A purchasing agency for public hospital and school kitchens tenders for brushless servo motors to drive the indexing and feed axes of its meal-packing lines. The lines are hosed down daily with water and neutral cleaner. Motors from different contracts must interchange on the same metal machine frames. The agency's fitters must be able to renew bearings and position sensor without cutting a winding lead. The axes are horizontal and need no holding when power is off.

The maker is a motor builder with a winding room and a machine shop. Its toolroom can build small, simple tools, but no large moulds.

| Need | Target or limit |
|---|---|
| Quantity | 1,000 a year |
| Continuous torque | 10.2 N m at stall, 8 N m at 3,000 rpm |
| Peak torque | 20 N m |
| Supply | Three-phase 230 V class amplifier, 325 V bus |
| Shaft load | 450 N radial at the middle of the shaft end, 150 N axial either way |
| Bearing life | 15,000 h at these loads and 3,000 rpm |
| Shaft angle | Absolute within a turn, to 15 arcmin; amplifier reads resolvers or encoders |
| Overheating | Opens a 24 V loop to the amplifier |
| Mounting face | NEMA 143TC: 114.3 mm pilot, four 3/8-16 UNC on 149.2 mm |
| Shaft end | 22.2 mm (7/8 in), 3/16 in key, tip 47.6 mm from the face to suit existing couplings |
| Room | 140 mm square, 370 mm behind the face; cable fittings within 110 mm of the axis |
| Mass | 16 kg at most |
| Surroundings | IP65, 0 to 40 °C |
| Finishes | No hexavalent chromium |
| Cables | Power: 4 × 2.5 mm² in 3/4 in liquid-tight conduit; signals: keyed 8-contact round plug |

## Design

**Torque inside a 140 mm square**

Continuous torque in a closed box without a fan decides the size. 8 N m at 3,000 rpm is 8 × 314 = 2,500 W at the shaft. A smaller motor with a 3:1 gearhead would have to turn at 9,000 rpm, and the 8 to 10 arcmin of play in an ordinary gearhead would use most of the 15 arcmin allowed. I drive the shaft directly.

I take a rotor 50 mm across the magnets and an iron stack 159 mm long. The pull on the rotor's surface at stall is then 10.2 / (2π × 0.0255² × 0.159) = 16 kPa, which is reasonable for magnets without a fan. A 40 mm rotor would need a stack 159 × (25.5/20.5)² = 246 mm long, and the motor would pass 370 mm. A 60 mm rotor at the same torque has (60/50)² = 1.44 times the inertia, which is bad for indexing.

The stator has 18 slots for six poles and nine coils of 20 turns, so 60 turns a phase. I expect 2.57 mWb a pole and lose 4 % to skew. The torque constant is 3 × 3/√2 × 60 × 0.00257 × 0.957 = 0.94 N m/A, so stall takes 10.9 A and peak 21.4 A. The back voltage at 3,000 rpm is 170 V between lines. The bus can give 325/√2 = 230 V, which leaves 60 V for the winding's own drop.

A stack of 127 mm with 25 turns would give the same constant, but its copper would lose 143 W at stall instead of 107 W. The 32 mm more cost 2 kg and about a fifth more rotor inertia. With 19 turns the stack would be 167 mm long, and the motor would pass 16 kg.

Each turn is three 1.0 mm wires. They fill 54 mm² with their enamel, in a bundle of at least 93 mm², which still lets the coils be drawn in. The liners, wedges and phase barriers are PET. Plain PET is a 130 °C material, so I specify the grade rated for 155 °C. Three thermostats that open at 130 °C, one laced to each phase, form the amplifier's loop.

Thirty neodymium arcs, 4 mm thick, sit on a steel core in five rows. Each row is turned 4° from the last, which spreads the magnets over one 20° slot pitch against cogging. At full speed an arc pulls outward with 0.020 × 0.023 × 314² = 45 N. The glue holds that easily, but one loose magnet would lock the shaft, so a 0.4 mm aramid band goes round them all. That leaves 0.6 mm of air to the 52 mm stator bore. Aluminium rings at both ends take the balancing cuts.

**Gripping the iron when hot**

A cast body needs a large mould. An extrusion die is small and simple, so the tube, rear housing and rear cover share one outline: 114.3 mm across the flats, with the corners cut back to leave 13.75 mm from each mounting bolt's centre to the body. The tube is a cored extrusion; the other two are sawn from solid bar of the same outline, without the tube's grooves. The lamination die is worthwhile too, at 318,000 sheets a year. The flange is milled from plate and turned. Shaft, core and rings are turned. The bearing retainer is laser cut. The shaft guard is small enough for a simple mould.

The aluminium tube is shrunk on the stack, which needs no pins through a wet wall. The interference is 0.16 mm, or 0.13 mm at the loosest limits. Aluminium outgrows the iron by 0.0012 mm per kelvin on this diameter, so the loosest pair lets go near 130 °C. At 120 °C the last 0.012 mm still gives about 0.8 MPa, and the joint holds over 200 N m against a 20 N m peak.

Four M5 screws hold each joint. At 5 N m each clamps with about 5 kN, so friction at the flange carries 4 × 5,000 × 0.15 × 0.06 = 180 N m. The dowels only set the angle.

**Shaft, bearings and wash water**

The 450 N acts 40.3 mm ahead of the front bearing's centre, and the bearings are 259.5 mm apart. The front one carries 450 × 299.8 / 259.5 = 520 N and the rear one 70 N. A 6205 in front locates the shaft. A 6204 floats behind, pressed forward by a 200 N wave washer. A push on the shaft of 150 N doesn't lift it, even at the 170 N left when hot. A 6205 at the rear would be 52 mm outside and could not pass the stator bore. The 6204 is 47 mm, so the rotor goes in from the front with both bearings fitted.

With the shaft pulled outward, the front bearing sees 350 N axially. Its equivalent load is 0.56 × 520 + 1.8 × 350 = 920 N. With 14 kN of dynamic capacity, that gives about 19,500 h at 3,000 rpm.

The floating ring sits in aluminium that opens as it warms, so an O-ring in the bore keeps it from creeping. Bending stress in the shaft stays near 12 MPa. Its diameters come from the shaft end, bearings and seal, not from strength. I make it of stainless 420, because the tip is wet and the seal's track can be hardened.

The lip seal's open side faces the wash. Each body joint has an O-ring on its spigot, and every joint screw stands outside that ring in a blind thread, so no screw hole leads inside.

**Leads that come apart**

An optical encoder would put electronics right behind a hot motor. A resolver is iron and wire, and its 7 arcmin leaves half the allowance. Its six wires and the thermostats' two fill the eight contacts exactly.

A connection box on top, 35 mm high, would put the top of an upright conduit gland at 57 + 35 + 36 = 128 mm from the axis. I make the rear cover itself the box. The gland then ends at 93 mm.

The winding's and the thermostats' leads end in two sockets held in the rear housing's web by ring nuts. With those nuts off, the housing draws away and the leads stay whole. Inside the cover, the power, thermostat and resolver plugs differ in size or shape. The earth wire has its own screw on bare metal. Service loops let the cover lie beside the motor while they are connected. A cup over the shaft's tail keeps wires off the turning nut.

**Building and opening it**

The wound and varnished stator drops into the tube at 150 °C, down to a shoulder. The rear housing closes over the sockets. The rotor, already in the front flange, is guided in against the magnets' pull. The lip seal and resolver follow. The resolver's stator is turned to its null with direct current in the winding, then clamped, and the guard is screwed on. The cover follows, and the rating plate and the hot-surface sign go on last.

To renew bearings, the fitter takes off cover, guard and resolver, undoes the flange screws and draws the rotor out forwards. The lip seal is replaced at the same time, since the circlip lies behind it.

**Against the brief**

- Quantity: met; no large mould is needed.
- Continuous torque: to be tested. Hot copper of 0.30 ohm a phase gives 3 × 10.9² × 0.30 = 107 W at stall. About 0.165 m² of painted surface sheds perhaps 2 W/K, which alone would mean a 54 K rise. In 40 °C air the housing alone would reach 94 °C; with a 127 mm stack it would reach 120 °C, leaving the winding only 10 K before the thermostats open. At 3,000 rpm the copper loses about 70 W, the 5.0 kg of iron perhaps 80 W, and the seal and bearings 30 W. These 180 W would take the housing alone to 130 °C, so this rating depends on the machine frame taking a good share: at least 40 W, if the winding runs 20 K above the housing. This is the weakest point. The agency must be asked what its frames carry off; below 40 W, the stack needs thinner, lower-loss sheet.
- Peak torque: 21.4 A by calculation; to be tested for saturation.
- Supply: back voltage met at 170 V; the drop under load is to be tested.
- Shaft load: met. Trebled for the circlip groove, the bending stress is 36 MPa, against a fatigue strength above 200 MPa.
- Bearing life: met for fatigue at 19,500 h; grease life when hot is to be worked out and tested; under 15,000 h, the bearings need a high-temperature grease.
- Shaft angle: 7 arcmin from the resolver; to be tested as mounted.
- Overheating signal: met. If the loop is bypassed, the tube's grip is at risk as well as the winding.
- Mounting face and shaft end: met, with a 114.27 mm pilot, four 3/8-16 UNC holes on 149.2 mm, and a 22.2 mm shaft with a 3/16 in keyway and its tip at 47.6 mm. The pilot is 4.1 mm high, because NEMA asks for about 4 mm and a 3 mm one would fall 1 mm short.
- Room: met but for the signal plug, at 127 mm square, 362 mm behind the face, and 98 mm from the axis to the highest point of the conduit end. The signal plug isn't in the model yet; its receptacle ends at 82 mm, so a plug must be chosen that adds at most 27 mm.
- Mass: about 15.8 kg estimated. That leaves only 0.2 kg, so the first motor is to be weighed against the 16 kg; if it is over, the rear housing must be lightened.
- IP65: to be tested, with the neutral cleaner too. The lip runs with little grease and will need renewing, at an interval to be found before release.
- 0 to 40 °C: to be tested with the continuous torque. Even if the frame takes half the heat at 3,000 rpm, the housing stands at 40 + 45 = 85 °C and burns a hand. It carries a hot-surface sign on top, as servo motors do. If hands can reach it, the machine must guard it; the agency is still to be asked.
- Chromium: met on the flange, with trivalent passivation; the plating of the retainer and of the bought pieces is to be tested.
- Cables: met. The entries use straight pipe threads, so they rely on bonded seals and locking sealant.
- Service without cutting leads: met.

The tube's grooves and the screw recesses hold wash water. That stays open: the agency must say whether any motor sits over open food, where the grooves must go and the recesses be plugged.

**Before release**

The heat test must be run both at stall and at 3,000 rpm, with the motor bolted to a machine frame.

design.py (build123d, millimetres) builds the pieces and their assembly, and ends with product, the parts list, where each made piece names the folder of its shop programs. Its other words: bodies: what moves as one, the first standing still; joins: how the copies of a body hold; joints: a tree, each at 0 in the pose drawn; flexible: thin and springy; cables: drawn only; order: each copy with the way it comes from, and how far; show: about six seconds of the product at work; stands: false if it is held, hung or bolted down; mounted: what a wall, door or bench holds; in_place: wound, tied or threaded where it sits; carries: the load of its use; yearly: how many are made in a year; spec: the ratings, loads, sizes and flows of such a product; drives: what moves each axis; tools: tool points with their payload; tolerances: datums, sizes and fits that matter, by piece. Part 1 of 2:

FILE: design.py
"""Brushless servo motor, NEMA 143TC face, washdown: 10.2 N m at stall, 8 N m at 3000 rpm, six poles, resolver feedback."""

import math

from build123d import *


# In most pieces Z runs along the shaft toward the rear, Y is up and X is to the right as seen from the rear.
# A size that ends in _Z is a station on the shaft, counted from the mounting face.
LEAD = 0.5  # lead-in chamfer of seats and spigots
EDGE = 0.3  # broken edge

# Front flange: NEMA 143TC C-face, pilot 4.5 in, four 3/8-16 UNC holes
FLANGE, FLANGE_T, FLANGE_R = 127, 13, 10
PILOT_D, PILOT_H = 114.27, 4.1
BOLT_CIRCLE, BOLT_D, BOLT_PITCH = 149.2, 9.525, 25.4 / 16
SCREW_CIRCLE, SCREW_ANGLE = 121, 33.75
SCREW_D, SCREW_PITCH, SCREW_HOLE, SCREW_BORE, SCREW_SINK = 5, 0.8, 5.5, 9.5, 5.7
SEAL_D, SEAL_W, SEAL_DEPTH, SEAL_GRIP = 42, 7, 7.3, 0.09  # seat of a 25 x 42 x 7 lip seal, DIN 3760
THROAT_D, RELIEF_D, RELIEF_L = 38, 45, 1  # the shoulder touches the outer ring only
HUB_D = 74
SPIGOT_L, SPIGOT_PLAY = 7, 0.06
CORD, CORD_GROOVE_W, CORD_GROOVE_DEPTH, CORD_LAND = 2, 2.7, 1.5, 2.3  # O-ring and its groove
DOWEL_AT, DOWEL_D, DOWEL_L, DOWEL_IN, DOWEL_HOLE = (51.5, 23.5), 3, 10, 6, 3.2  # clocks each joint
FRONT_DOWEL_AT = (-DOWEL_AT[0], DOWEL_AT[1])

# Section of tube, rear housing and cover
BODY, FLAT, RELIEF_R, CORNER_R = 114.3, 78, 8, 0.5
GROOVES, GROOVE_W, GROOVE_DEPTH = (-29.2, -21.3, 21.3, 29.2), 1.6, 1.6
TUBE_L, HOUSING_L, COVER_L = 240, 57, 52
HOUSING_Z = FLANGE_T + TUBE_L
COVER_Z = HOUSING_Z + HOUSING_L

# Tube
FRONT_REGISTER, STATOR_SEAT, REAR_REGISTER, REAR_REGISTER_L = 102, 104, 104.5, 9
RAMP_L, RAMP_H = 1.2, 0.6  # lead-in for the O-rings
UNDERCUT_W, UNDERCUT = 2, 0.3  # relief at shoulders
PORT_DEPTH, DOWEL_SEAT, DOWEL_ROOM = 16, DOWEL_IN + 1, DOWEL_L - DOWEL_IN + 1  # depths of blind holes
TIE_A, TIE_B = 31, 49.6  # screws of rear housing and cover

# Stator
STACK_Z, SHEET, SHEETS = 57, 0.5, 318
STACK_L = SHEET * SHEETS
# The tube is shrunk on at 150 C. At the loosest limits it keeps its grip to 130 C, and it is cooler than that when the thermostats open.
STATOR_SHRINK, STATOR_BORE = 0.16, 52
STATOR_D = STATOR_SEAT + STATOR_SHRINK
SLOTS, TOOTH_W, SLOT_MOUTH, SLOT_TOP, SLOT_FLOOR, SLOT_R = 18, 5, 2, 27.2, 43.8, 1
WELDS, WELD_GROOVE_D = 6, 3  # grooves for the seams along the stack
FILM, CUFF, TUCK = 0.25, 2.5, 0.02  # the liner runs up under the tooth tips and stands out of the stack
WEDGE_T, WEDGE_LEG, WEDGE_R = 0.5, 4, 0.3  # the wedge is a channel whose legs lap the liner from inside
SLOT_PITCH, LINER_TOP = 360 / SLOTS, SLOT_TOP + 0.3
# A coil is 20 turns of 3 x 1.0 mm wire, 54 mm2 with the enamel, in a bundle of 93 mm2 or more: 0.94 N m per A and 170 V at 3000 rpm
COILS, COIL_SPAN = 9, 3 * SLOT_PITCH
SIDE_INSET, SIDE_R = 1, 0.75  # a coil's side, between the wedge's legs
RISE_L, TURN_H, TURN_W, TURN_R = 8, 14, 7.2, 1.5  # end turns
TURN_OUT, TURN_MID, TURN_IN = 44.5, 38.2, 32  # each end turn winds inward under the next
# Where the sides rise into the end turn, one is pressed outward and the other inward; X is along the slot
OUTER_KNEE = [(41.9, -5.4), (47.9, -9), (48.3, 7.3), (40.3, 5.9)]
INNER_KNEE = [(26.7, -3.5), (37.3, -5.4), (33.9, 4.3), (26.7, 10.8)]
KNEE_R, KNEE_SHORT = 1, 0.2
BARRIER_BEFORE, BARRIER_ANGLE, BARRIER_LAP = 15, 68, 2.5  # the film stands past the copper on all four sides
KNEE_OFF = CUFF + RISE_L
TURN_OFF = KNEE_OFF + BARRIER_LAP
TURN_END_Z = STACK_Z + STACK_L + TURN_OFF + TURN_H
LACE_IN, LACE_OUT, LACE_W, LACE_T, LACE_ANGLE = 29.6, 46.5, 2, 0.4, SLOT_PITCH / 2
THERMOSTAT, SENSED_COILS = (13.5, 5.4, BARRIER_LAP), (9, 1, 2)  # one under the lacing of each phase

# Rotor
CORE_D, CORE_BORE = 42, 30
POLES, ROWS, MAGNET_T, MAGNET_W, GLUE = 6, 5, 4, 20.4, 0.05
ROW_L, ROW_SKEW = STACK_L / ROWS, SLOT_PITCH / ROWS
ROW_GAP = 0.2  # glue between the rows, which takes up the 0.1 by which a magnet may be long
ROTOR_D = CORE_D + 2 * MAGNET_T
BAND_T, BAND_LAP, RING_L = 0.4, 2, 6
RING_BORE = 29.96  # 0.08 tight on the shaft, 0.045 at 110 C

# Bearings: bore, outside, width
FRONT_BEARING, FRONT_BEARING_Z = (25, 52, 15), 9  # 6205, clamped by the retainer
REAR_BEARING, REAR_BEARING_Z = (20, 47, 14), 269  # 6204, floating
RACE_CORNER, SEAT_GRIP = 0.8, 0.01
SEAT_K5 = (0.002, 0.011)  # limits of both journals over the bearing's bore, ISO 286 k5
RETAINER_T, RETAINER_CIRCLE, RING_PROUD = 3, 60, 0.2  # the outer ring stands proud of the hub, so a narrow one is clamped too
SUNK_HEAD, SUNK_L = 6.72, 10  # ISO 10642 M3
CREEP_CORD, CREEP_GROOVE_D, CREEP_GROOVE_W = 1.5, 49.5, 2  # an O-ring keeps the floating ring from creeping in its warm seat
SHAFT_CLIP_T, SHAFT_GROOVE_D, SHAFT_GROOVE_W = 1.2, 23.9, 1.3  # DIN 471 25 x 1.2
WAVE_D, WAVE_BORE, WAVE_T, WAVE_H, WAVE_FREE = 46.6, 39.2, 0.8, 2.4, 4.05
FRONT_SHOULDER_Z = FRONT_BEARING_Z + FRONT_BEARING[2]
HUB_END_Z = FRONT_SHOULDER_Z - RING_PROUD
CREEP_Z = REAR_BEARING_Z + REAR_BEARING[2] / 2
WAVE_Z = REAR_BEARING_Z + REAR_BEARING[2]

# Rear housing
RECESS_D, WEB_Z, FLOOR_Z, WELL_D = 94, 268, 296, 94
TIE_SINK = 9
RESOLVER_Z, RESOLVER_D, RESOLVER_L = 288, 52.4, 26  # size 21 resolver
RESOLVER_BODY_D, RESOLVER_GAP_D, RESOLVER_BORE, RESOLVER_ROTOR_L = 48, 33, 17, 24
CLEAT_CIRCLE, CLEAT_D, CLEAT_T, CLEAT_BITE = 61, 12, 3, 0.04
HOLLOW_D, HOLLOW = 68, 0.5  # the cleats bridge this, so they clamp a low collar as well as a high one
SMALL_D, SMALL_PITCH, SMALL_HOLE, SMALL_DEPTH = 3, 0.5, 3.4, 8
POWER_AT, POWER_D, THERMAL_AT, THERMAL_D = (-37, 0), 14, (37, 0), 8  # sockets on the stator's leads, drawn into the web by their nuts
POWER_PITCH, THERMAL_PITCH, SOCKET_RIM, SOCKET_NUT_H = 1, 0.75, 3, 3  # flange and nut are SOCKET_RIM wider than the thread
SOCKET_PLAY, POCKET_PLAY, SOCKET_WALL = 0.3, 0.5, 4
SOCKET_T, SOCKET_TAIL, SOCKET_H, PLUG_H = 2, 12, 10, 8
SEAT_Z = FLOOR_Z - HOLLOW  # seat of the sockets' nuts
HEADER_AT, HEADER_TURN, HEADER, HEADER_PLUG_H = (20.3, 0), -30, (5, 13, 4), 4  # socket on the resolver, between two arms of the guard
NOSE_W, NOSE_FLOOR, NOSE_L, NOSE_PLAY = 3, 7.6, 8, 0.05  # the resolver rotor's key, in line with the output keyway
POST_AF, POST_L, POST_STUD = 5.5, 16, 8  # standoffs that tighten the cleats and carry the guard
GUARD_BORE, GUARD_H, GUARD_WALL, GUARD_ARM, GUARD_DRAFT = 28, 11, 2.5, 8, 1.5  # keeps the leads off the turning nut
GUARD_Z = FLOOR_Z + CLEAT_T + POST_L
EARTH_AT, EARTH_D, EARTH_PITCH, EARTH_DEPTH = (-7, 37), 4, 0.7, 7
LUG_T, LUG_W, LUG_L, LUG_TUBE, LOCK_T = 1.6, 8, 14, 4.2, 0.5

# Shaft: NEMA 143TC end, 7/8 in, with a keyway for a 3/16 in key
SHAFT_D, TIP_Z, ROOT_R = 22.215, -47.6, 0.8
SHAFT_LIMITS = (22.212, 22.225)
KEY_W, KEY_DEPTH, KEY_END_Z, KEY_ANGLE = 4.78, 2.7, -6, 222
CENTRE_D, CENTRE_MOUTH, CENTRE_DEPTH = 2.5, 4.2, 5
TRACK_D = 24.95  # under the seal's lip
FRONT_NECK_D, COLLAR_D, COLLAR_L, REAR_NECK_D = 32, 35, 8, 26
CORE_SEAT_D = CORE_BORE + 0.04  # shrink fit
SPACER_D, SPACER_BORE, SPACER_L, TAIL_D = 25, 17.05, 6, 16.99
NUT_THREAD, NUT_PITCH, NUT_LEAD, NUT_RELIEF_D, END_Z = 15, 1, 0.8, 13.4, 324
NUT_D, NUT_H, NUT_CAP_D, NUT_BODY_H = 24, 8.6, 21, 6  # self-locking ring nut GUK M15 x 1
RING_Z = STACK_Z - RING_L
CORE_SEAT_END_Z = STACK_Z + STACK_L + RING_L + 1
TAIL_Z = WAVE_Z - 0.5
NUT_Z = WAVE_Z + SPACER_L + RESOLVER_ROTOR_L
THREAD_Z = NUT_Z - 0.5
NOSE_Z = THREAD_Z - UNDERCUT_W - NOSE_L

# Rear cover and its entries
ROOM_D, COVER_WALL = 96, 6
COVER_REGISTER, COVER_REGISTER_L = FRONT_REGISTER, SPIGOT_L + 1  # takes the same O-ring as the front
ENTRY_Z, PIPE_PITCH = 335, 25.4 / 14
GLAND_X, GLAND_THREAD = -19.5, 26.26
RECEPTACLE_X, RECEPTACLE_THREAD = 23.5, 20.95
HEX_TURN, WASHER_SEAT, COLLAR_TOP, HEX_FROM = 27, 3.3, 4.5, 8
STUB_L = 11  # six threads in the wall
LIP_PLAY, LIP_W, LIP_PROUD = 0.4, 1.3, 0.35  # a bonded seal's lip, squeezed until the fitting's collar seats on the steel ring
GLAND_WASHER_D, GLAND_AF, GLAND_HEX_TO, GLAND_NUT_THREAD, GLAND_TOP = 33.3, 35, 17.5, 32, 30
GLAND_NUT_AF, GLAND_NUT_D, GLAND_NUT_FROM, GLAND_NUT_TO = 37, 41, 20, 36
CONDUIT_D, CONDUIT_BORE, CONDUIT_FROM, CONDUIT_TIP = 26.4, 19, 18, 41
BUSH_D, BUSH_FROM, BUSH_SQUEEZE, CABLE_D = 21, 6, 1.4, 12
RECEPTACLE_WASHER_D, RECEPTACLE_AF, RECEPTACLE_HEX_TO, BARREL_D, BARREL_TO = 27.5, 25.4, 12, 22.2, 25
INSERT_D, INSERT_TO, CONTACTS, CONTACT_CIRCLE, CONTACT_D = 17, 14, 8, 11, 1.5
PLATE, PLATE_R, PLATE_Z = (50, 25, 0.5), 2, 271  # rating plate
SIGN_R, SIGN_T, SIGN_Z = 20, 0.2, 130  # hot-surface sign, between the tube's grooves

# Wiring
CORE, LEAD_WIRE, LINK, SIGNAL = 3.4, 3.2, 2, 1.2  # outside diameters of the wires
LOOM_X, LOOM_Z, LOOM_PITCH, LOOM_TIES = 25.4, 352, 1.4, (-15, 10)  # the signal wires are laced flat
LOOM_LOW, LOOM_R = -24, 10  # their service loop

AXIS_H = FLANGE / 2
BASE = (Align.CENTER, Align.CENTER, Align.MIN)
CUT = Mode.SUBTRACT


def polar(radius, angle):
    return radius * math.cos(math.radians(angle)), radius * math.sin(math.radians(angle))


BOLTS = [polar(BOLT_CIRCLE / 2, 45 + 90 * i) for i in range(4)]
FLANGE_SCREWS = [polar(SCREW_CIRCLE / 2, SCREW_ANGLE + 90 * i) for i in range(4)]
HOUSING_SCREWS = [(i * TIE_A, j * TIE_B) for i, j in ((1, 1), (-1, 1), (-1, -1), (1, -1))]
COVER_SCREWS = [(y, x) for x, y in HOUSING_SCREWS]
CLEATS = [polar(CLEAT_CIRCLE / 2, 30 + 120 * i) for i in range(3)]
PINS = [polar(CONTACT_CIRCLE / 2, 360 / CONTACTS * (i + 0.5)) for i in range(CONTACTS)]
RETAINER_SCREWS = [polar(RETAINER_CIRCLE / 2, 45 + 90 * i) for i in range(4)]
SOCKETS = [(POWER_AT, POWER_D), (THERMAL_AT, THERMAL_D)]


def round_step(d, start, end, mode=Mode.ADD, at=((0, 0),)):
    """A cylinder along Z in the part that is being built."""
    with Locations(*[(x, y, start) for x, y in at]):
        Cylinder(d / 2, end - start, align=BASE, mode=mode)


def taper(d_start, d_end, start, end, mode=Mode.ADD, at=((0, 0),)):
    with Locations(*[(x, y, start) for x, y in at]):
        Cone(d_start / 2, d_end / 2, end - start, align=BASE, mode=mode)


def rims(builder, *circles):
    """The round edges about Z that have these diameters and heights."""
    return [e for e in builder.edges().filter_by(GeomType.CIRCLE) for d, z in circles if abs(e.radius - d / 2) < 1e-4 and (e.arc_center - Vector(0, 0, z)).length < 1e-4]


def blind_holes(at, face, way, d, depth, pitch=0):
    """Chamfered holes in the face at that height, going up (way 1) or down (-1). A tapped one is drilled three pitches deeper."""
    core, floor = d - pitch, depth + 3 * pitch
    with Locations(*[Location((x, y, face), (0 if way > 0 else 180, 0, 0)) for x, y in at]):
        taper(d + 2 * EDGE, d, 0, EDGE, CUT)
        round_step(d, 0, depth, CUT)
        round_step(core, 0, floor, CUT)
        taper(core, 0, floor, floor + 0.18 * core, CUT)


def spigot(register, face, way):
    """A spigot with its O-ring groove, standing on the face at that height."""
    with Locations(Location((0, 0, face), (0 if way > 0 else 180, 0, 0))):
        d = register - SPIGOT_PLAY
        round_step(d, 0, CORD_LAND)
        round_step(register - 2 * CORD_GROOVE_DEPTH, CORD_LAND, CORD_LAND + CORD_GROOVE_W)
        round_step(d, CORD_LAND + CORD_GROOVE_W, SPIGOT_L - LEAD)
        taper(d, d - 2 * LEAD, SPIGOT_L - LEAD, SPIGOT_L)


def body_section(grooved=False):
    """The extruded outline: a square with four corner reliefs that let a spanner reach the mounting bolts."""
    with BuildSketch() as section:
        Rectangle(BODY, FLAT)
        Rectangle(FLAT, BODY)
        corners = section.vertices().group_by(lambda v: round(math.hypot(v.X, v.Y), 3))
        fillet(corners[0], RELIEF_R)
        fillet([v for v in section.vertices() if math.hypot(v.X, v.Y) > math.hypot(BODY, FLAT) / 2 - 0.01], CORNER_R)
        if grooved:
            with PolarLocations(BODY / 2, 4), Locations(*[(0, y) for y in GROOVES]):
                RectangleRounded(2 * GROOVE_DEPTH, GROOVE_W, CORNER_R, mode=CUT)
    return section.sketch


def flange_section():
    with BuildSketch() as section:
        RectangleRounded(FLANGE, FLANGE, FLANGE_R)
    return section.sketch


def make_front_flange():
    seal_floor, bearing_d = SEAL_DEPTH - PILOT_H, FRONT_BEARING[1]
    with BuildPart() as flange:
        extrude(flange_section(), FLANGE_T)
        chamfer(flange.edges().filter_by(Plane.XY), EDGE)
        round_step(PILOT_D, -PILOT_H, 0)
        spigot(FRONT_REGISTER, FLANGE_T, 1)
        round_step(HUB_D, FLANGE_T, HUB_END_Z)
        round_step(SEAL_D, -PILOT_H, seal_floor, CUT)
        round_step(THROAT_D, seal_floor, FRONT_BEARING_Z, CUT)
        round_step(RELIEF_D, FRONT_BEARING_Z - RELIEF_L, FRONT_BEARING_Z, CUT)
        round_step(bearing_d, FRONT_BEARING_Z, HUB_END_Z, CUT)
        chamfer(rims(flange, (PILOT_D, -PILOT_H), (HUB_D, HUB_END_Z), (bearing_d, HUB_END_Z)), LEAD)
        chamfer(rims(flange, (SEAL_D, -PILOT_H)), EDGE)
        round_step(BOLT_D, 0, FLANGE_T, CUT, BOLTS)
        taper(BOLT_D + 2 * EDGE, BOLT_D, 0, EDGE, CUT, BOLTS)
        round_step(SCREW_HOLE, 0, FLANGE_T, CUT, FLANGE_SCREWS)
        round_step(SCREW_BORE, -PILOT_H, SCREW_SINK, CUT, FLANGE_SCREWS)
        blind_holes([FRONT_DOWEL_AT], FLANGE_T, -1, DOWEL_HOLE, DOWEL_ROOM)
        blind_holes(RETAINER_SCREWS, HUB_END_Z, -1, SMALL_D, SMALL_DEPTH, SMALL_PITCH)
    return flange.part


def make_bearing_retainer():
    """Clamps the front bearing's outer ring against its shoulder."""
    with BuildPart() as retainer:
        round_step(HUB_D, 0, RETAINER_T)
        round_step(RELIEF_D, 0, RETAINER_T, CUT)
        round_step(SMALL_HOLE, 0, RETAINER_T, CUT, RETAINER_SCREWS)
        taper(SMALL_HOLE, SUNK_HEAD, RETAINER_T - (SUNK_HEAD - SMALL_HOLE) / 2, RETAINER_T, CUT, RETAINER_SCREWS)
    return retainer.part


def make_housing_tube():
    shoulder, register = STACK_Z - FLANGE_T, TUBE_L - REAR_REGISTER_L
    with BuildPart() as tube:
        extrude(body_section(grooved=True), TUBE_L)
        round_step(FRONT_REGISTER, 0, shoulder, CUT)
        round_step(STATOR_SEAT, shoulder, register, CUT)
        round_step(STATOR_SEAT + 2 * UNDERCUT, shoulder, shoulder + UNDERCUT_W, CUT)
        round_step(REAR_REGISTER, register, TUBE_L, CUT)
        taper(STATOR_SEAT, REAR_REGISTER, register - RAMP_L, register, CUT)
        taper(FRONT_REGISTER + 2 * RAMP_H, FRONT_REGISTER, 0, RAMP_L, CUT)
        taper(REAR_REGISTER, REAR_REGISTER + 2 * RAMP_H, TUBE_L - RAMP_L, TUBE_L, CUT)
        for screws, dowel, face, way in ((FLANGE_SCREWS, FRONT_DOWEL_AT, 0, 1), (HOUSING_SCREWS, DOWEL_AT, TUBE_L, -1)):
            blind_holes(screws, face, way, SCREW_D, PORT_DEPTH, SCREW_PITCH)
            blind_holes([dowel], face, way, DOWEL_D, DOWEL_SEAT)
    return tube.part


def make_rear_housing():
    web, floor, seat = WEB_Z - HOUSING_Z, FLOOR_Z - HOUSING_Z, RESOLVER_Z - HOUSING_Z
    rim, bearing_d, creep = HOUSING_L + SPIGOT_L, REAR_BEARING[1] + SEAT_GRIP, CREEP_Z - HOUSING_Z
    with BuildPart() as housing:
        extrude(body_section(), HOUSING_L)
        chamfer(housing.edges().group_by(Axis.Z)[0], EDGE)
        spigot(REAR_REGISTER, 0, -1)
        spigot(COVER_REGISTER, HOUSING_L, 1)
        round_step(RECESS_D, -SPIGOT_L, web, CUT)
        round_step(bearing_d, web, WAVE_Z + WAVE_H - HOUSING_Z, CUT)
        round_step(CREEP_GROOVE_D, creep - CREEP_GROOVE_W / 2, creep + CREEP_GROOVE_W / 2, CUT)
        round_step(THROAT_D, web, seat, CUT)
        round_step(RESOLVER_D, seat, floor, CUT)
        round_step(HOLLOW_D, floor - HOLLOW, floor, CUT)
        round_step(WELL_D, floor, rim, CUT)
        chamfer(rims(housing, (WELL_D, rim), (RECESS_D, -SPIGOT_L), (bearing_d, web), (RESOLVER_D, floor - HOLLOW)), LEAD)
        for at, d in SOCKETS:
            hole, pocket, wall = d + SOCKET_PLAY, d + SOCKET_RIM + POCKET_PLAY, floor - HOLLOW - SOCKET_WALL
            round_step(hole, web, floor, CUT, [at])
            round_step(pocket, web, wall, CUT, [at])
            round_step(pocket, floor - HOLLOW, floor, CUT, [at])
            taper(pocket + 2 * EDGE, pocket, web, web + EDGE, CUT, [at])
        round_step(SCREW_HOLE, 0, HOUSING_L, CUT, HOUSING_SCREWS)
        round_step(SCREW_BORE, HOUSING_L - TIE_SINK, HOUSING_L, CUT, HOUSING_SCREWS)
        blind_holes(COVER_SCREWS, HOUSING_L, -1, SCREW_D, PORT_DEPTH, SCREW_PITCH)
        blind_holes(CLEATS, floor - HOLLOW, -1, SMALL_D, SMALL_DEPTH, SMALL_PITCH)
        blind_holes([EARTH_AT], floor, -1, EARTH_D, EARTH_DEPTH, EARTH_PITCH)
        blind_holes([DOWEL_AT], 0, 1, DOWEL_HOLE, DOWEL_ROOM)
        blind_holes([DOWEL_AT], HOUSING_L, -1, DOWEL_D, DOWEL_SEAT)
    return housing.part


def make_rear_cover():
    with BuildPart() as cover:
        extrude(body_section(), COVER_L)
        chamfer(cover.edges().filter_by(Plane.XY), EDGE)
        round_step(COVER_REGISTER, 0, COVER_REGISTER_L, CUT)
        round_step(ROOM_D, 0, COVER_L - COVER_WALL, CUT)
        taper(COVER_REGISTER + 2 * RAMP_H, COVER_REGISTER, 0, RAMP_L, CUT)
        round_step(SCREW_HOLE, 0, COVER_L, CUT, COVER_SCREWS)
        round_step(SCREW_BORE, COVER_L - SCREW_SINK, COVER_L, CUT, COVER_SCREWS)
        blind_holes([DOWEL_AT], 0, 1, DOWEL_HOLE, DOWEL_ROOM)
        for x, d in ((GLAND_X, GLAND_THREAD), (RECEPTACLE_X, RECEPTACLE_THREAD)):
            with Locations(Location((x, BODY / 2, ENTRY_Z - COVER_Z), (90, 0, 0))):
                round_step(d, 0, BODY / 4, CUT)
                taper(d + 2 * EDGE, d, 0, EDGE, CUT)
    return cover.part


def make_shaft_guard():
    """A cup over the ring nut and the shaft's tail, on three arms."""
    lean = 2 * math.tan(math.radians(GUARD_DRAFT))
    outside, top, inner_top = GUARD_BORE + 2 * GUARD_WALL, GUARD_H + GUARD_WALL, GUARD_BORE - lean * GUARD_H
    with BuildPart() as guard:
        taper(outside, outside - lean * top, 0, top)
        fillet(rims(guard, (outside - lean * top, top)), 1.5 * GUARD_WALL)
        with BuildSketch() as arms:
            for x, y in CLEATS:
                SlotCenterPoint((x / 2, y / 2), (x, y), GUARD_ARM)
        extrude(arms.sketch, GUARD_WALL)
        taper(GUARD_BORE, inner_top, 0, GUARD_H, CUT)
        fillet(rims(guard, (inner_top, GUARD_H)), GUARD_WALL / 2)
        round_step(SMALL_HOLE, 0, GUARD_WALL, CUT, CLEATS)
    return guard.part


def make_rating_plate():
    with BuildPart() as plate:
        with BuildSketch():
            RectangleRounded(*PLATE[:2], PLATE_R)
        extrude(amount=PLATE[2])
    return plate.part


def make_hot_surface_sign():
    with BuildPart() as sign:
        with BuildSketch() as triangle:
            RegularPolygon(SIGN_R, 3, rotation=90)
            fillet(triangle.vertices(), PLATE_R)
        extrude(amount=SIGN_T)
    return sign.part


def slot_half_width(x, inset=0):
    """Half the width of a slot that lies along X, between parallel teeth."""
    lean = math.radians(SLOT_PITCH / 2)
    return x * math.tan(lean) - (TOOTH_W / 2 + inset) / math.cos(lean)


def slot_corners(top, floor, top_inset, floor_inset):
    """The corners of a slot from x = top to x = floor, drawn in from the flanks."""
    near, far = slot_half_width(top, top_inset), slot_half_width(floor, floor_inset)
    return [(top, -near), (floor, -far), (floor, far), (top, near)]


def slot_section(top, inset):
    """A slot from x = top to its floor, drawn in by inset from flanks and floor."""
    with BuildSketch() as slot:
        Polygon(*slot_corners(top, SLOT_FLOOR - inset, inset, inset), align=None)
        fillet(slot.vertices().group_by(Axis.X)[-1], SLOT_R - inset)
    return slot.sketch


def rounded(corners, radius):
    with BuildSketch() as outline:
        Polygon(*corners, align=None)
        fillet(outline.vertices(), radius)
    return outline.sketch


def make_lamination():
    slot = slot_section(SLOT_TOP, 0)
    with BuildPart() as lamination:
        with BuildSketch():
            Circle(STATOR_D / 2)
            Circle(STATOR_BORE / 2, mode=CUT)
            with PolarLocations(0, SLOTS):
                add(slot, mode=CUT)
            with PolarLocations(SLOT_TOP, SLOTS):
                Rectangle(2 * SLOT_MOUTH, SLOT_MOUTH, mode=CUT)
            with PolarLocations(STATOR_D / 2, WELDS, start_angle=SLOT_PITCH / 2):
                Circle(WELD_GROOVE_D / 2, mode=CUT)
        extrude(amount=SHEET)
    return lamination.part


def make_slot_liner():
    outside, inside = slot_section(LINER_TOP, TUCK), slot_section(LINER_TOP - 1, TUCK + FILM)
    lean = SLOT_PITCH / 2
    with BuildPart() as liner:
        with BuildSketch(Plane.XY.offset(-CUFF)):
            add(outside)
            add(inside, mode=CUT)
            for side in (-1, 1):  # the film's edges are square to the flanks
                with Locations(Location((LINER_TOP, side * slot_half_width(LINER_TOP, TUCK + FILM)), side * lean)):
                    Rectangle(1, 1, align=(Align.MAX, Align.CENTER), mode=CUT)
        extrude(amount=STACK_L + 2 * CUFF)
    return liner.part


def make_slot_wedge():
    back, inset, lean = SLOT_TOP + TUCK, 2 * TUCK + FILM, SLOT_PITCH / 2
    end = back + WEDGE_LEG
    with BuildSketch() as inside:
        Polygon(*slot_corners(back + WEDGE_T, end + 1, inset + WEDGE_T, inset + WEDGE_T), align=None)
        fillet(inside.vertices().group_by(Axis.X)[0], WEDGE_R)
    with BuildPart() as wedge:
        with BuildSketch(Plane.XY.offset(-CUFF)) as channel:
            Polygon(*slot_corners(back, end, inset, inset), align=None)
            fillet(channel.vertices().group_by(Axis.X)[0], WEDGE_R + WEDGE_T)
            add(inside.sketch, mode=CUT)
            for side in (-1, 1):  # the legs end square to the flanks
                with Locations(Location((end, side * slot_half_width(end, inset + WEDGE_T)), side * lean)):
                    Rectangle(1, 1, align=(Align.MIN, Align.CENTER), mode=CUT)
        extrude(amount=STACK_L + 2 * CUFF)
    return wedge.part


TURN_ARC = Edge.make_three_point_arc(polar(TURN_OUT, 0), polar(TURN_MID, COIL_SPAN / 2), polar(TURN_IN, COIL_SPAN))
BARRIER_R = TURN_ARC.radius - TURN_W / 2 - FILM


def on_turn(angle):
    """Where the middle of an end turn crosses that angle, and its direction there."""
    ray = Axis((0, 0, 0), (*polar(1, angle), 0))
    along = TURN_ARC.arc_center.dot(ray.direction)
    point = ray.direction * (along + math.sqrt(TURN_ARC.radius**2 - TURN_ARC.arc_center.length**2 + along**2))
    out = point - TURN_ARC.arc_center
    return Location(point, (0, 0, math.degrees(math.atan2(out.Y, out.X))))


def make_coil():
    """One lap coil as wound: a side in each of two slots, and an end turn at each end of the stack."""
    inset = 2 * TUCK + FILM
    side = rounded(slot_corners(SLOT_TOP + WEDGE_T + 2 * TUCK, SLOT_FLOOR - inset, SIDE_INSET, inset), SIDE_R)
    with BuildPart() as coil:
        for angle, corners in ((0, OUTER_KNEE), (COIL_SPAN, INNER_KNEE)):
            section = rounded(corners, TURN_R)
            with BuildSketch(Plane.XY.offset(STACK_L + CUFF)) as neck:
                add(side, rotation=angle)
            with BuildSketch(Plane.XY.offset(STACK_L + KNEE_OFF)) as knee:
                add(section, rotation=angle)
            loft(ruled=True)
            extrude(neck.sketch, -CUFF - STACK_L / 2)
            extrude(knee.sketch, BARRIER_LAP + TURN_H - KNEE_SHORT)
        fillet(coil.edges().group_by(Axis.Z)[-1], KNEE_R)
        with BuildSketch(Plane(TURN_ARC @ 0, x_dir=TURN_ARC @ 0 - TURN_ARC.arc_center, z_dir=-(TURN_ARC % 0))):
            with Locations((0, STACK_L + TURN_OFF + TURN_H / 2)):
                RectangleRounded(TURN_W, TURN_H, TURN_R)
        revolve(axis=Axis(TURN_ARC.arc_center, (0, 0, 1)), revolution_arc=math.degrees(TURN_ARC.length / TURN_ARC.radius))
        mirror(about=Plane.XY.offset(STACK_L / 2))
    return coil.part


def make_phase_barrier():
    with BuildPart() as barrier:
        with BuildSketch(Plane.XZ):
            with Locations((BARRIER_R, -BARRIER_LAP)):
                Rectangle(FILM, TURN_H + 2 * BARRIER_LAP, align=(Align.MIN, Align.MIN))
        revolve(axis=Axis.Z, revolution_arc=BARRIER_ANGLE)
    return barrier.part


def lace(flat):
    """A turn of tape round two end turns and over the edges of the barrier between them; at the rear it runs flat for so far."""
    ridge, knuckle = on_turn(LACE_ANGLE).position.length - TURN_W / 2 - FILM, TURN_R / 3
    corners = [(LACE_IN, knuckle), (ridge - 1, -BARRIER_LAP), (ridge + 1, -BARRIER_LAP), (LACE_OUT, knuckle),
               (LACE_OUT, TURN_H - knuckle), (ridge + flat, TURN_H + BARRIER_LAP), (ridge - 1, TURN_H + BARRIER_LAP), (LACE_IN, TURN_H - knuckle)]
    with BuildPart() as lacing:
        with BuildSketch(Plane.XZ):
            Polygon(*corners, align=None)
            offset(amount=LACE_T)
            Polygon(*corners, align=None, mode=CUT)
        extrude(amount=LACE_W / 2, both=True)
    return lacing.part


def make_lacing():
    return lace(1)


def make_thermostat_tie():
    return lace(TURN_W)


def make_loom_tie():
    width = (CONTACTS - 1) * LOOM_PITCH + SIGNAL
    with BuildPart() as tie:
        with BuildSketch(Plane.XZ):
            SlotOverall(width + 2 * LACE_T, SIGNAL + 2 * LACE_T)
            SlotOverall(width, SIGNAL, mode=CUT)
        extrude(amount=LACE_W / 2, both=True)
    return tie.part


def make_thermostat():
    length, width, height = THERMOSTAT
    with BuildPart() as thermostat:
        Box(width, length, height, align=BASE)
        fillet(thermostat.edges().filter_by(Axis.Y), height / 3)
    return thermostat.part


# Steps of the shaft: diameter, from, to
SHAFT_STEPS = [
    (SHAFT_D, TIP_Z, -PILOT_H),
    (TRACK_D, -PILOT_H, FRONT_BEARING_Z),
    (FRONT_BEARING[0] + SEAT_GRIP, FRONT_BEARING_Z, FRONT_SHOULDER_Z),
    (FRONT_NECK_D, FRONT_SHOULDER_Z, RING_Z - COLLAR_L),
    (COLLAR_D, RING_Z - COLLAR_L, RING_Z),
    (CORE_SEAT_D, RING_Z, CORE_SEAT_END_Z),
    (REAR_NECK_D, CORE_SEAT_END_Z, REAR_BEARING_Z),
    (REAR_BEARING[0] + SEAT_GRIP, REAR_BEARING_Z, TAIL_Z),
    (TAIL_D, TAIL_Z, THREAD_Z - UNDERCUT_W),
    (NUT_THREAD, THREAD_Z - UNDERCUT_W, END_Z),
]
# Grooves of the shaft: diameter, from, to
SHAFT_GROOVES = [
    (SHAFT_GROOVE_D, FRONT_BEARING_Z - SHAFT_GROOVE_W, FRONT_BEARING_Z),
    (FRONT_BEARING[0] - 2 * UNDERCUT, FRONT_SHOULDER_Z - UNDERCUT_W, FRONT_SHOULDER_Z),
    (CORE_BORE - 2 * UNDERCUT, RING_Z, RING_Z + UNDERCUT_W),
    (REAR_BEARING[0] - 2 * UNDERCUT, REAR_BEARING_Z, REAR_BEARING_Z + UNDERCUT_W),
    (RESOLVER_BORE - 2 * UNDERCUT, TAIL_Z, TAIL_Z + UNDERCUT_W),
    (NUT_RELIEF_D, THREAD_Z - UNDERCUT_W, THREAD_Z),
]


def make_shaft():
    with BuildPart() as shaft:
        for step in SHAFT_STEPS:
            round_step(*step)
        chamfer(rims(shaft, (SHAFT_D, TIP_Z), (CORE_SEAT_D, CORE_SEAT_END_Z), (REAR_BEARING[0] + SEAT_GRIP, TAIL_Z)), LEAD)
        chamfer(rims(shaft, (TRACK_D, -PILOT_H), (FRONT_NECK_D, FRONT_SHOULDER_Z), (COLLAR_D, RING_Z - COLLAR_L), (COLLAR_D, RING_Z), (REAR_NECK_D, REAR_BEARING_Z),
                     (TAIL_D, THREAD_Z - UNDERCUT_W)), EDGE)
        chamfer(rims(shaft, (NUT_THREAD, END_Z)), NUT_LEAD)
        fillet(rims(shaft, (SHAFT_D, -PILOT_H), (FRONT_NECK_D, RING_Z - COLLAR_L), (REAR_NECK_D, CORE_SEAT_END_Z)), ROOT_R)
        for d, start, end in SHAFT_GROOVES:
            round_step(COLLAR_D, start, end, CUT)
            round_step(d, start, end)
        for face, tilt in ((TIP_Z, 0), (END_Z, 180)):  # 60 degree centre holes
            with Locations(Location((0, 0, face), (tilt, 0, 0))):
                taper(CENTRE_MOUTH, 0, 0, CENTRE_MOUTH / 2 / math.tan(math.radians(30)), CUT)
                round_step(CENTRE_D, 0, CENTRE_DEPTH, CUT)
                taper(CENTRE_D, 0, CENTRE_DEPTH, CENTRE_DEPTH + 0.3 * CENTRE_D, CUT)
        with BuildSketch(Plane.YZ.offset(SHAFT_D / 2 - KEY_DEPTH)):
            with Locations((0, TIP_Z)):
                SlotOverall(2 * (KEY_END_Z - TIP_Z), KEY_W, rotation=90)
        extrude(amount=2 * KEY_DEPTH, mode=CUT)
        with BuildSketch(Plane.YZ.offset(NOSE_FLOOR)):
            with Locations((0, END_Z)):
                SlotCenterToCenter(2 * (END_Z - NOSE_Z + 1), NOSE_W + NOSE_PLAY, rotation=90)
        extrude(amount=KEY_DEPTH, mode=CUT)
    return shaft.part


def sleeve(d, bore, length, edge):
    with BuildPart() as ring:
        round_step(d, 0, length)
        round_step(bore, 0, length, CUT)
        if edge:
            chamfer(ring.edges().filter_by(GeomType.CIRCLE), edge)
    return ring.part


def make_rotor_core():
    return sleeve(CORE_D, CORE_BORE, STACK_L, LEAD)


def make_balance_ring():
    return sleeve(ROTOR_D, RING_BORE, RING_L, LEAD)


def make_resolver_spacer():
    return sleeve(SPACER_D, SPACER_BORE, SPACER_L, EDGE)


def make_rotor_band():
    return sleeve(ROTOR_D + 2 * BAND_T, ROTOR_D, STACK_L + 2 * BAND_LAP, 0)


def make_magnet():
    """Bonded while unmagnetised, so all are alike; the banded rotor is magnetised as one. Each row is turned on by ROW_SKEW against cogging."""
    with BuildPart() as magnet:
        with BuildSketch():
            Circle(ROTOR_D / 2)
            Circle(CORE_D / 2 + GLUE, mode=CUT)
            Rectangle(ROTOR_D, MAGNET_W, align=(Align.MIN, Align.CENTER), mode=Mode.INTERSECT)
        extrude(amount=ROW_L - ROW_GAP)
    return magnet.part


def make_resolver_cleat():
    """A thick washer: its outer side stands on the housing, its inner side on the resolver's collar."""
    with BuildPart() as cleat:
        round_step(CLEAT_D, 0, CLEAT_T)
        round_step(SMALL_HOLE, 0, CLEAT_T, CUT)
        chamfer(rims(cleat, (CLEAT_D, CLEAT_T)), EDGE)
    return cleat.part


def bearing_ring(size, inner):
    """A ring of a deep groove ball bearing; both seals and the row of balls, as one torus, are drawn with the outer one."""
    bore, d, width = size
    pitch, ball = (bore + d) / 2, 0.3 * (d - bore)
    inner_land, outer_land = pitch - 0.6 * ball, pitch + 0.6 * ball
    with BuildPart() as ring:
        round_step(inner_land if inner else d, 0, width)
        round_step(bore if inner else inner_land + 0.4, 0, width, CUT)
        chamfer(rims(ring, *[(bore if inner else d, z) for z in (0, width)]), RACE_CORNER)
        if not inner:
            for start, end in ((0, 0.5), (1.5, width - 1.5), (width - 0.5, width)):
                round_step(outer_land, start, end, CUT)
        with Locations((0, 0, width / 2)):
            Torus(pitch / 2, ball / 2 + 0.02 * inner, mode=CUT if inner else Mode.ADD)
    return ring.part


def make_front_inner_ring():
    return bearing_ring(FRONT_BEARING, True)


def make_front_outer_ring():
    return bearing_ring(FRONT_BEARING, False)


def make_rear_inner_ring():
    return bearing_ring(REAR_BEARING, True)


def make_rear_outer_ring():
    return bearing_ring(REAR_BEARING, False)


def make_shaft_circlip():
    inner, width, lug, gap = SHAFT_GROOVE_D / 2, 3, 4.4, 4.2
    with BuildPart() as clip:
        with BuildSketch():
            with Locations((0, 0.2 * width)):
                Circle(inner + 0.8 * width)
            Rectangle(gap + 2 * lug, inner + lug, align=(Align.CENTER, Align.MAX))
            Circle(inner + lug, mode=Mode.INTERSECT)
            Circle(inner, mode=CUT)
            Rectangle(gap, 2 * inner, align=(Align.CENTER, Align.MAX), mode=CUT)
            with PolarLocations(inner + lug / 2, 2, start_angle=253, angular_range=68):
                Circle(1, mode=CUT)
        extrude(amount=SHAFT_CLIP_T)
    return clip.part


def make_wave_washer():
    """Three waves, pressed from WAVE_FREE to WAVE_H: 200 N on the floating bearing, 170 N when hot, which the rated thrust of 150 N does not lift."""
    wave = (WAVE_H - WAVE_T) / 2
    edges = [Edge.make_spline([(*polar(d / 2, a), wave + wave * math.cos(math.radians(3 * a))) for a in range(0, 360, 10)], periodic=True) for d in (WAVE_BORE, WAVE_D)]
    with BuildPart() as washer:
        extrude(Face.make_surface_from_curves(*edges), amount=WAVE_T, dir=(0, 0, 1))
    return washer.part


def make_seal_case():
    """The steel cup of the lip seal; its open side faces the wash."""
    with BuildPart() as case:
        round_step(SEAL_D + SEAL_GRIP, 0, SEAL_W)
        round_step(SEAL_D - 3.6, 0, SEAL_W - 1.2, CUT)
        round_step(FRONT_BEARING[0] + 5, 0, SEAL_W, CUT)
        chamfer(rims(case, (SEAL_D + SEAL_GRIP, SEAL_W)), LEAD)
    return case.part


def make_seal_lip():
    r = FRONT_BEARING[0] / 2 - 0.2
    with BuildPart() as lip:
        with BuildSketch(Plane.XZ):
            Polygon((r, 1.8), (r + 1, 0.4), (r + 2.4, 0.4), (r + 2.7, 0.9), (r + 2.1, 1.6), (r + 2.1, 4), (r + 2.7, SEAL_W - 1.2), (r + 2.7, SEAL_W), (r + 1.5, SEAL_W), align=None)
            with Locations((r + 2.4, 2.1)):
                Circle(0.7)  # garter spring
        revolve(axis=Axis.Z)
    return lip.part


def o_ring(register):
    with BuildPart() as ring:
        Torus(register / 2 - CORD_GROOVE_DEPTH + CORD / 2, CORD / 2)
    return ring.part


def make_front_o_ring():
    return o_ring(FRONT_REGISTER)


def make_rear_o_ring():
    return o_ring(REAR_REGISTER)


def make_cover_o_ring():
    return o_ring(COVER_REGISTER)


def make_bearing_o_ring():
    with BuildPart() as ring:
        Torus((CREEP_GROOVE_D - CREEP_CORD) / 2, CREEP_CORD / 2)
    return ring.part


def make_resolver_stator():
    collar = FLOOR_Z - RESOLVER_Z + CLEAT_BITE
    with BuildPart() as stator:
        round_step(RESOLVER_D - 0.03, 0, collar)
        round_step(RESOLVER_BODY_D, collar, RESOLVER_L)
        round_step(RESOLVER_GAP_D, 0, RESOLVER_L, CUT)
        chamfer(rims(stator, (RESOLVER_D - 0.03, 0), (RESOLVER_GAP_D, 0)), LEAD)
        with Locations((*HEADER_AT, RESOLVER_L)):
            Box(*HEADER, align=BASE)
            Box(HEADER[0] - 1.6, HEADER[1] - 1.6, HEADER[2], align=BASE, mode=CUT)
            with Locations((HEADER[0] / 2, 0, 0)):
                Box(2, 2, HEADER[2], align=BASE, mode=CUT)  # keyway
    return stator.part


def make_resolver_plug():
    with BuildPart() as plug:
        Box(HEADER[0] - 1.56, HEADER[1] - 1.56, HEADER[2], align=BASE)
        with Locations((HEADER[0] / 4, 0, 0)):
            Box(HEADER[0] / 2, 1.8, HEADER[2], align=BASE)  # key
        with Locations((0, 0, HEADER[2])):
            Box(*HEADER[:2], HEADER_PLUG_H, align=BASE)
    return plug.part


def make_resolver_rotor():
    with BuildPart() as rotor:
        round_step(SPACER_D, 0, RESOLVER_ROTOR_L)
        round_step(RESOLVER_GAP_D - 0.8, 2, 8)  # rotary transformer
        round_step(RESOLVER_GAP_D - 3, 10, RESOLVER_ROTOR_L - 2)  # winding
        round_step(RESOLVER_GAP_D - 0.8, 13, RESOLVER_ROTOR_L - 5)  # laminations
        round_step(RESOLVER_BORE, 0, RESOLVER_ROTOR_L, CUT)
        chamfer(rims(rotor, (RESOLVER_BORE, 0)), LEAD)
        with Locations((NOSE_FLOOR + NOSE_PLAY, 0, NOSE_Z - WAVE_Z - SPACER_L)):
            Box(NOSE_W, NOSE_W, NOSE_L, align=(Align.MIN, Align.CENTER, Align.MIN))
    return rotor.part


def make_ring_nut():
    with BuildPart() as nut:
        round_step(NUT_D, 0, NUT_BODY_H)
        round_step(NUT_CAP_D, NUT_BODY_H, NUT_H)  # holds the nylon ring
        chamfer(rims(nut, (NUT_D, 0), (NUT_D, NUT_BODY_H)), EDGE)
        fillet(rims(nut, (NUT_CAP_D, NUT_H)), 1)
        round_step(NUT_THREAD, 0, NUT_H, CUT)
        with PolarLocations(NUT_D / 2, 4):
            Box(3.6, 4, NUT_H, align=BASE, mode=CUT)
    return nut.part


def socket(d):
    """A round keyed socket for mounting from behind a wall: its flange bears on the leads' side, its nut on the plug's."""
    with BuildPart() as shell:
        round_step(d, -SOCKET_TAIL, SOCKET_H)
        round_step(d + SOCKET_RIM, -SOCKET_WALL - SOCKET_T, -SOCKET_WALL)
        round_step(d - 2.4, SOCKET_T, SOCKET_H, CUT)
        chamfer(rims(shell, (d, SOCKET_H), (d + SOCKET_RIM, -SOCKET_WALL)), LEAD)
        chamfer(rims(shell, (d, -SOCKET_TAIL), (d - 2.4, SOCKET_H)), EDGE)
        with Locations((d / 2, 0, SOCKET_NUT_H)):
            Box(4, 2, SOCKET_H, align=BASE, mode=CUT)
    return shell.part


def socket_nut(d):
    """A ring nut with two slots for a tube key."""
    with BuildPart() as nut:
        round_step(d + SOCKET_RIM, 0, SOCKET_NUT_H)
        round_step(d, 0, SOCKET_NUT_H, CUT)
        with Locations((0, 0, SOCKET_NUT_H)):
            Box(2, d + SOCKET_RIM, 2, mode=CUT)
    return nut.part


def plug(d):
    with BuildPart() as shell:
        round_step(d - 2.36, SOCKET_T + 1, SOCKET_H)
        round_step(d - 0.2, SOCKET_H, SOCKET_H + PLUG_H)
        chamfer(rims(shell, (d - 2.36, SOCKET_T + 1), (d - 0.2, SOCKET_H + PLUG_H)), LEAD)
        with Locations((d / 2 - 1.2, 0, SOCKET_T + 2)):
            Box(1.6, 1.8, SOCKET_H - SOCKET_T - 2, align=BASE)  # key
    return shell.part


def make_power_socket():
    return socket(POWER_D)


def make_power_nut():
    return socket_nut(POWER_D)


def make_power_plug():
    return plug(POWER_D)


def make_thermostat_socket():
    return socket(THERMAL_D)


def make_thermostat_nut():
    return socket_nut(THERMAL_D)


def make_thermostat_plug():
    return plug(THERMAL_D)


def make_earth_lug():
    with BuildPart() as lug:
        with BuildSketch():
            Circle(LUG_W / 2)
            Rectangle(LUG_L / 2 + 1, LUG_TUBE - 1, align=(Align.MIN, Align.CENTER))
            Circle(EARTH_D / 2 + 0.15, mode=CUT)
        extrude(amount=LUG_T)
        with Locations(Location((LUG_L / 2, 0, LUG_TUBE / 2), (0, 90, 0))):
            round_step(LUG_TUBE, 0, LUG_L / 2)
            round_step(2.6, 1.5, LUG_L / 2, CUT)
    return lug.part


def make_earth_washer():
    with BuildPart() as washer:
        round_step(LUG_W, 0, LOCK_T)
        round_step(EARTH_D + 0.1, 0, LOCK_T, CUT)
        with PolarLocations(LUG_W / 2, 10):
            Box(1.6, 0.8, LOCK_T, align=BASE, mode=CUT)
    return washer.part


def hexagon(across, corners, start, end, crown):
    """A hexagon whose corners are turned off, more at the ends."""
    with BuildPart() as nut:
        round_step(corners, start, end)
        chamfer(rims(nut, (corners, start)), (corners - across) / 4, (corners - across) / 2)
        fillet(rims(nut, (corners, end)), crown)
        with BuildSketch(Plane.XY.offset(start)):
            RegularPolygon(across / 2, 6, major_radius=False, rotation=HEX_TURN)
        extrude(amount=end - start, mode=Mode.INTERSECT)
    return nut.part

def make_gland_body():
    spanner = hexagon(GLAND_AF, GLAND_AF + 5, HEX_FROM, GLAND_HEX_TO, 4)
    with BuildPart() as body:
        add(spanner)
        round_step(GLAND_THREAD, -STUB_L, HEX_FROM)
        round_step(GLAND_WASHER_D - 1, WASHER_SEAT, COLLAR_TOP)
        round_step(GLAND_NUT_THREAD, GLAND_HEX_TO, GLAND_TOP)
        round_step(CABLE_D + 4, -STUB_L, BUSH_FROM, CUT)
        round_step(BUSH_D, BUSH_FROM, CONDUIT_FROM, CUT)
        round_step(CONDUIT_D + 0.2, CONDUIT_FROM, GLAND_TOP, CUT)
        chamfer(rims(body, (GLAND_THREAD, -STUB_L), (GLAND_NUT_THREAD, GLAND_TOP)), 1)
    return body.part


def make_gland_nut():
    spanner = hexagon(GLAND_NUT_AF, GLAND_NUT_D, GLAND_NUT_FROM, GLAND_NUT_TO, 5)
    with BuildPart() as nut:
        add(spanner)
        round_step(GLAND_NUT_THREAD, GLAND_NUT_FROM, GLAND_TOP + 1.5, CUT)
        round_step(CONDUIT_D - 0.06, GLAND_TOP, GLAND_NUT_TO, CUT)
    return nut.part


def make_gland_bush():
    return sleeve(BUSH_D + BUSH_SQUEEZE, CABLE_D - BUSH_SQUEEZE, CONDUIT_FROM - BUSH_FROM, 0)


def make_conduit_end():
    with BuildPart() as conduit:
        with BuildSketch(Plane.XZ):
            Polygon((-CONDUIT_D / 2, GLAND_NUT_TO - 1), (-4.5, GLAND_NUT_TO - 1), (-4.5, CONDUIT_TIP), (-9, CONDUIT_TIP - 1.3), (-CONDUIT_D / 2, GLAND_NUT_TO + 1), align=None)
        extrude(amount=CONDUIT_D)
        round_step(CONDUIT_D, CONDUIT_FROM, CONDUIT_TIP, Mode.INTERSECT)
        round_step(CONDUIT_D, CONDUIT_FROM, GLAND_NUT_TO - 0.5)
        round_step(CONDUIT_BORE, CONDUIT_FROM, CONDUIT_TIP, CUT)
    return conduit.part


def make_power_cable():
    with BuildPart() as cable:
        round_step(CABLE_D, -STUB_L, GLAND_NUT_TO - 1)
    return cable.part


def seal_lip(thread_d):
    """The rubber of a bonded seal, as it is before the fitting is tightened."""
    r = thread_d / 2 + LIP_PLAY
    low = [(r, 0.3 * WASHER_SEAT), (r + LIP_W / 4, -LIP_PROUD), (r + LIP_W / 2, -LIP_PROUD), (r + LIP_W, 0)]
    with BuildPart() as lip:
        with BuildSketch(Plane.XZ):
            Polygon(*low, *[(x, WASHER_SEAT - z) for x, z in reversed(low)], align=None)
        revolve(axis=Axis.Z)
    return lip.part


def make_gland_washer():
    return seal_lip(GLAND_THREAD)


def make_gland_ring():
    return sleeve(GLAND_WASHER_D, GLAND_THREAD + 2 * (LIP_PLAY + LIP_W), WASHER_SEAT, 0)


def make_receptacle_washer():
    return seal_lip(RECEPTACLE_THREAD)


def make_receptacle_ring():
    return sleeve(RECEPTACLE_WASHER_D, RECEPTACLE_THREAD + 2 * (LIP_PLAY + LIP_W), WASHER_SEAT, 0)


def make_receptacle_shell():
    spanner = hexagon(RECEPTACLE_AF, RECEPTACLE_AF + 3.4, HEX_FROM, RECEPTACLE_HEX_TO, 1)
    with BuildPart() as shell:
        add(spanner)
        round_step(RECEPTACLE_THREAD, -STUB_L, HEX_FROM)
        round_step(RECEPTACLE_WASHER_D - 0.5, WASHER_SEAT, COLLAR_TOP + 0.5)
        round_step(BARREL_D, RECEPTACLE_HEX_TO, BARREL_TO)
        round_step(INSERT_D, -STUB_L, BARREL_TO, CUT)
        round_step(INSERT_D + 2, HEX_FROM, RECEPTACLE_HEX_TO, CUT)
        chamfer(rims(shell, (RECEPTACLE_THREAD, -STUB_L), (BARREL_D, BARREL_TO)), LEAD)
        with Locations((0, INSERT_D / 2, INSERT_TO)):
            Box(2, 2.4, BARREL_TO - INSERT_TO - 2, align=BASE)  # key
    return shell.part


def make_receptacle_insert():
    with BuildPart() as insert:
        round_step(INSERT_D, 3 - STUB_L, INSERT_TO)
        round_step(INSERT_D + 2, HEX_FROM, RECEPTACLE_HEX_TO)  # moulded into the shell's groove
        round_step(CONTACT_D, -STUB_L, BARREL_TO - 3, at=PINS)
    return insert.part


def cap_screw(d, length):
    """ISO 4762"""
    head, key = {3: (5.5, 2.5), 4: (7, 3), 5: (8.5, 4)}[d]
    with BuildPart() as screw:
        round_step(d, -length, 0)
        round_step(head, 0, d)
        chamfer(rims(screw, (d, -length)), 0.12 * d)
        chamfer(rims(screw, (head, d)), 0.08 * d)
        with BuildSketch(Plane.XY.offset(d)):
            RegularPolygon(key / 2, 6, major_radius=False)
        extrude(amount=-0.55 * d, mode=CUT)
    return screw.part


def make_flange_screw():
    return cap_screw(SCREW_D, 20)


def make_housing_screw():
    return cap_screw(SCREW_D, 60)


def make_cover_screw():
    return cap_screw(SCREW_D, 60)


def make_small_screw():
    return cap_screw(SMALL_D, 8)


def make_earth_screw():
    return cap_screw(EARTH_D, 8)


def make_retainer_screw():
    """ISO 10642"""
    with BuildPart() as screw:
        round_step(SMALL_D, -SUNK_L, 0)
        taper(SMALL_D, SUNK_HEAD, (SMALL_D - SUNK_HEAD) / 2, 0)
        chamfer(rims(screw, (SMALL_D, -SUNK_L)), EDGE)
        with BuildSketch():
            RegularPolygon(1, 6, major_radius=False)
        extrude(amount=-1.3, mode=CUT)
    return screw.part


def make_guard_post():
    with BuildPart() as post:
        with BuildSketch():
            RegularPolygon(POST_AF / 2, 6, major_radius=False)
        extrude(amount=POST_L)
        round_step(SMALL_D, -POST_STUD, 0)
        chamfer(rims(post, (SMALL_D, -POST_STUD)), EDGE)
        blind_holes([(0, 0)], POST_L, -1, SMALL_D, SMALL_DEPTH, SMALL_PITCH)
    return post.part


def parallel_pin(d, length):
    """ISO 2338"""
    with BuildPart() as pin:
        round_step(d, 0, length)
        chamfer(pin.edges().filter_by(GeomType.CIRCLE), 0.1 * d)
    return pin.part


def make_dowel():
    return parallel_pin(DOWEL_D, DOWEL_L)


MOTOR = Location(Plane((0, 0, AXIS_H), x_dir=(-1, 0, 0), z_dir=(0, 1, 0)))


def at(z, xy=(0, 0), turn=0, flip=False):
    """A place on the motor: station, position across, turn about its own axis; flipped, its Z points to the front."""
    return MOTOR * Pos(*xy, z) * Rot(0, 0, turn) * Rot(180 * flip, 0, 0)


def on_top(x, z, turn=0):
    return Location((-x, z, AXIS_H + BODY / 2), (0, 0, turn))


def point(x, y, z):
    return [round(-x, 2), round(z, 2), round(AXIS_H + y, 2)]


def way(x, y, z):
    return [round(-x, 3), round(z, 3), round(y, 3)]


SLOT_ANGLES = [SLOT_PITCH * i for i in range(SLOTS)]
COIL_ANGLES = SLOT_ANGLES[::2]
TURN_STATIONS = (STACK_Z - TURN_OFF - TURN_H, STACK_Z + STACK_L + TURN_OFF)
LACINGS = [(end, number) for end in (0, 1) for number in range(1, COILS + 1) if not (end and number in SENSED_COILS)]
# The bonding comb is set from the output keyway, on which a pole of the middle row lies.
MAGNET_PLACES = [(STACK_Z + row * ROW_L + ROW_GAP / 2, KEY_ANGLE + 360 / POLES * pole + (row - ROWS // 2) * ROW_SKEW) for row in range(ROWS) for pole in range(POLES)]
THERMOSTAT_PLACES = [Pos(0, 0, TURN_END_Z) * Rot(0, 0, COIL_ANGLES[number - 1]) * on_turn(LACE_ANGLE) for number in SENSED_COILS]

if __name__ == "__main__":
    lamination, liner, wedge, coil = make_lamination(), make_slot_liner(), make_slot_wedge(), make_coil()
    barrier, lacing, magnet, balance_ring = make_phase_barrier(), make_lacing(), make_magnet(), make_balance_ring()
    flange_screw, housing_screw, cover_screw, small_screw = make_flange_screw(), make_housing_screw(), make_cover_screw(), make_small_screw()
    cleat, dowel, post, loom_tie = make_resolver_cleat(), make_dowel(), make_guard_post(), make_loom_tie()
    thermostat, thermostat_tie, retainer_screw = make_thermostat(), make_thermostat_tie(), make_retainer_screw()
    lap = Location(TURN_ARC.arc_center, (0, 0, on_turn(0).orientation.Z - BARRIER_BEFORE))
    gland, receptacle = on_top(GLAND_X, ENTRY_Z), on_top(RECEPTACLE_X, ENTRY_Z)
    cord = CORD_LAND + CORD_GROOVE_W / 2
    assembly = Compound(children=[
        at(FLANGE_T) * make_housing_tube(),  # Housing tube-1
        at(0) * make_front_flange(),  # Front flange-1
        at(HOUSING_Z) * make_rear_housing(),  # Rear housing-1
        at(COVER_Z) * make_rear_cover(),  # Rear cover-1
        on_top(0, PLATE_Z) * make_rating_plate(),  # Rating plate-1
        on_top(0, SIGN_Z) * make_hot_surface_sign(),  # Hot-surface sign-1
        *[at(STACK_Z + i * SHEET) * lamination for i in range(SHEETS)],  # Lamination
        *[at(STACK_Z, turn=a) * liner for a in SLOT_ANGLES],  # Slot liner
        *[at(STACK_Z, turn=a) * wedge for a in SLOT_ANGLES],  # Slot wedge
        *[at(STACK_Z, turn=a) * coil for a in COIL_ANGLES],  # Coil
        *[at(z, turn=a) * lap * barrier for z in TURN_STATIONS for a in COIL_ANGLES],  # Phase barrier
        *[at(TURN_STATIONS[end], turn=COIL_ANGLES[number - 1] + LACE_ANGLE) * lacing for end, number in LACINGS],  # Lacing
        *[MOTOR * place * thermostat for place in THERMOSTAT_PLACES],  # Thermostat
        *[at(TURN_STATIONS[1], turn=COIL_ANGLES[number - 1] + LACE_ANGLE) * thermostat_tie for number in SENSED_COILS],  # Thermostat tie
        at(0, turn=KEY_ANGLE) * make_shaft(),  # Shaft-1
        at(STACK_Z) * make_rotor_core(),  # Rotor core-1
        *[at(z) * balance_ring for z in (RING_Z, STACK_Z + STACK_L)],  # Balance ring
        *[at(z, turn=a) * magnet for z, a in MAGNET_PLACES],  # Magnet
        at(STACK_Z - BAND_LAP) * make_rotor_band(),  # Rotor band-1
        at(FRONT_BEARING_Z) * make_front_inner_ring(),  # Front inner ring-1
        at(FRONT_BEARING_Z) * make_front_outer_ring(),  # Front outer ring-1
        at(REAR_BEARING_Z) * make_rear_inner_ring(),  # Rear inner ring-1
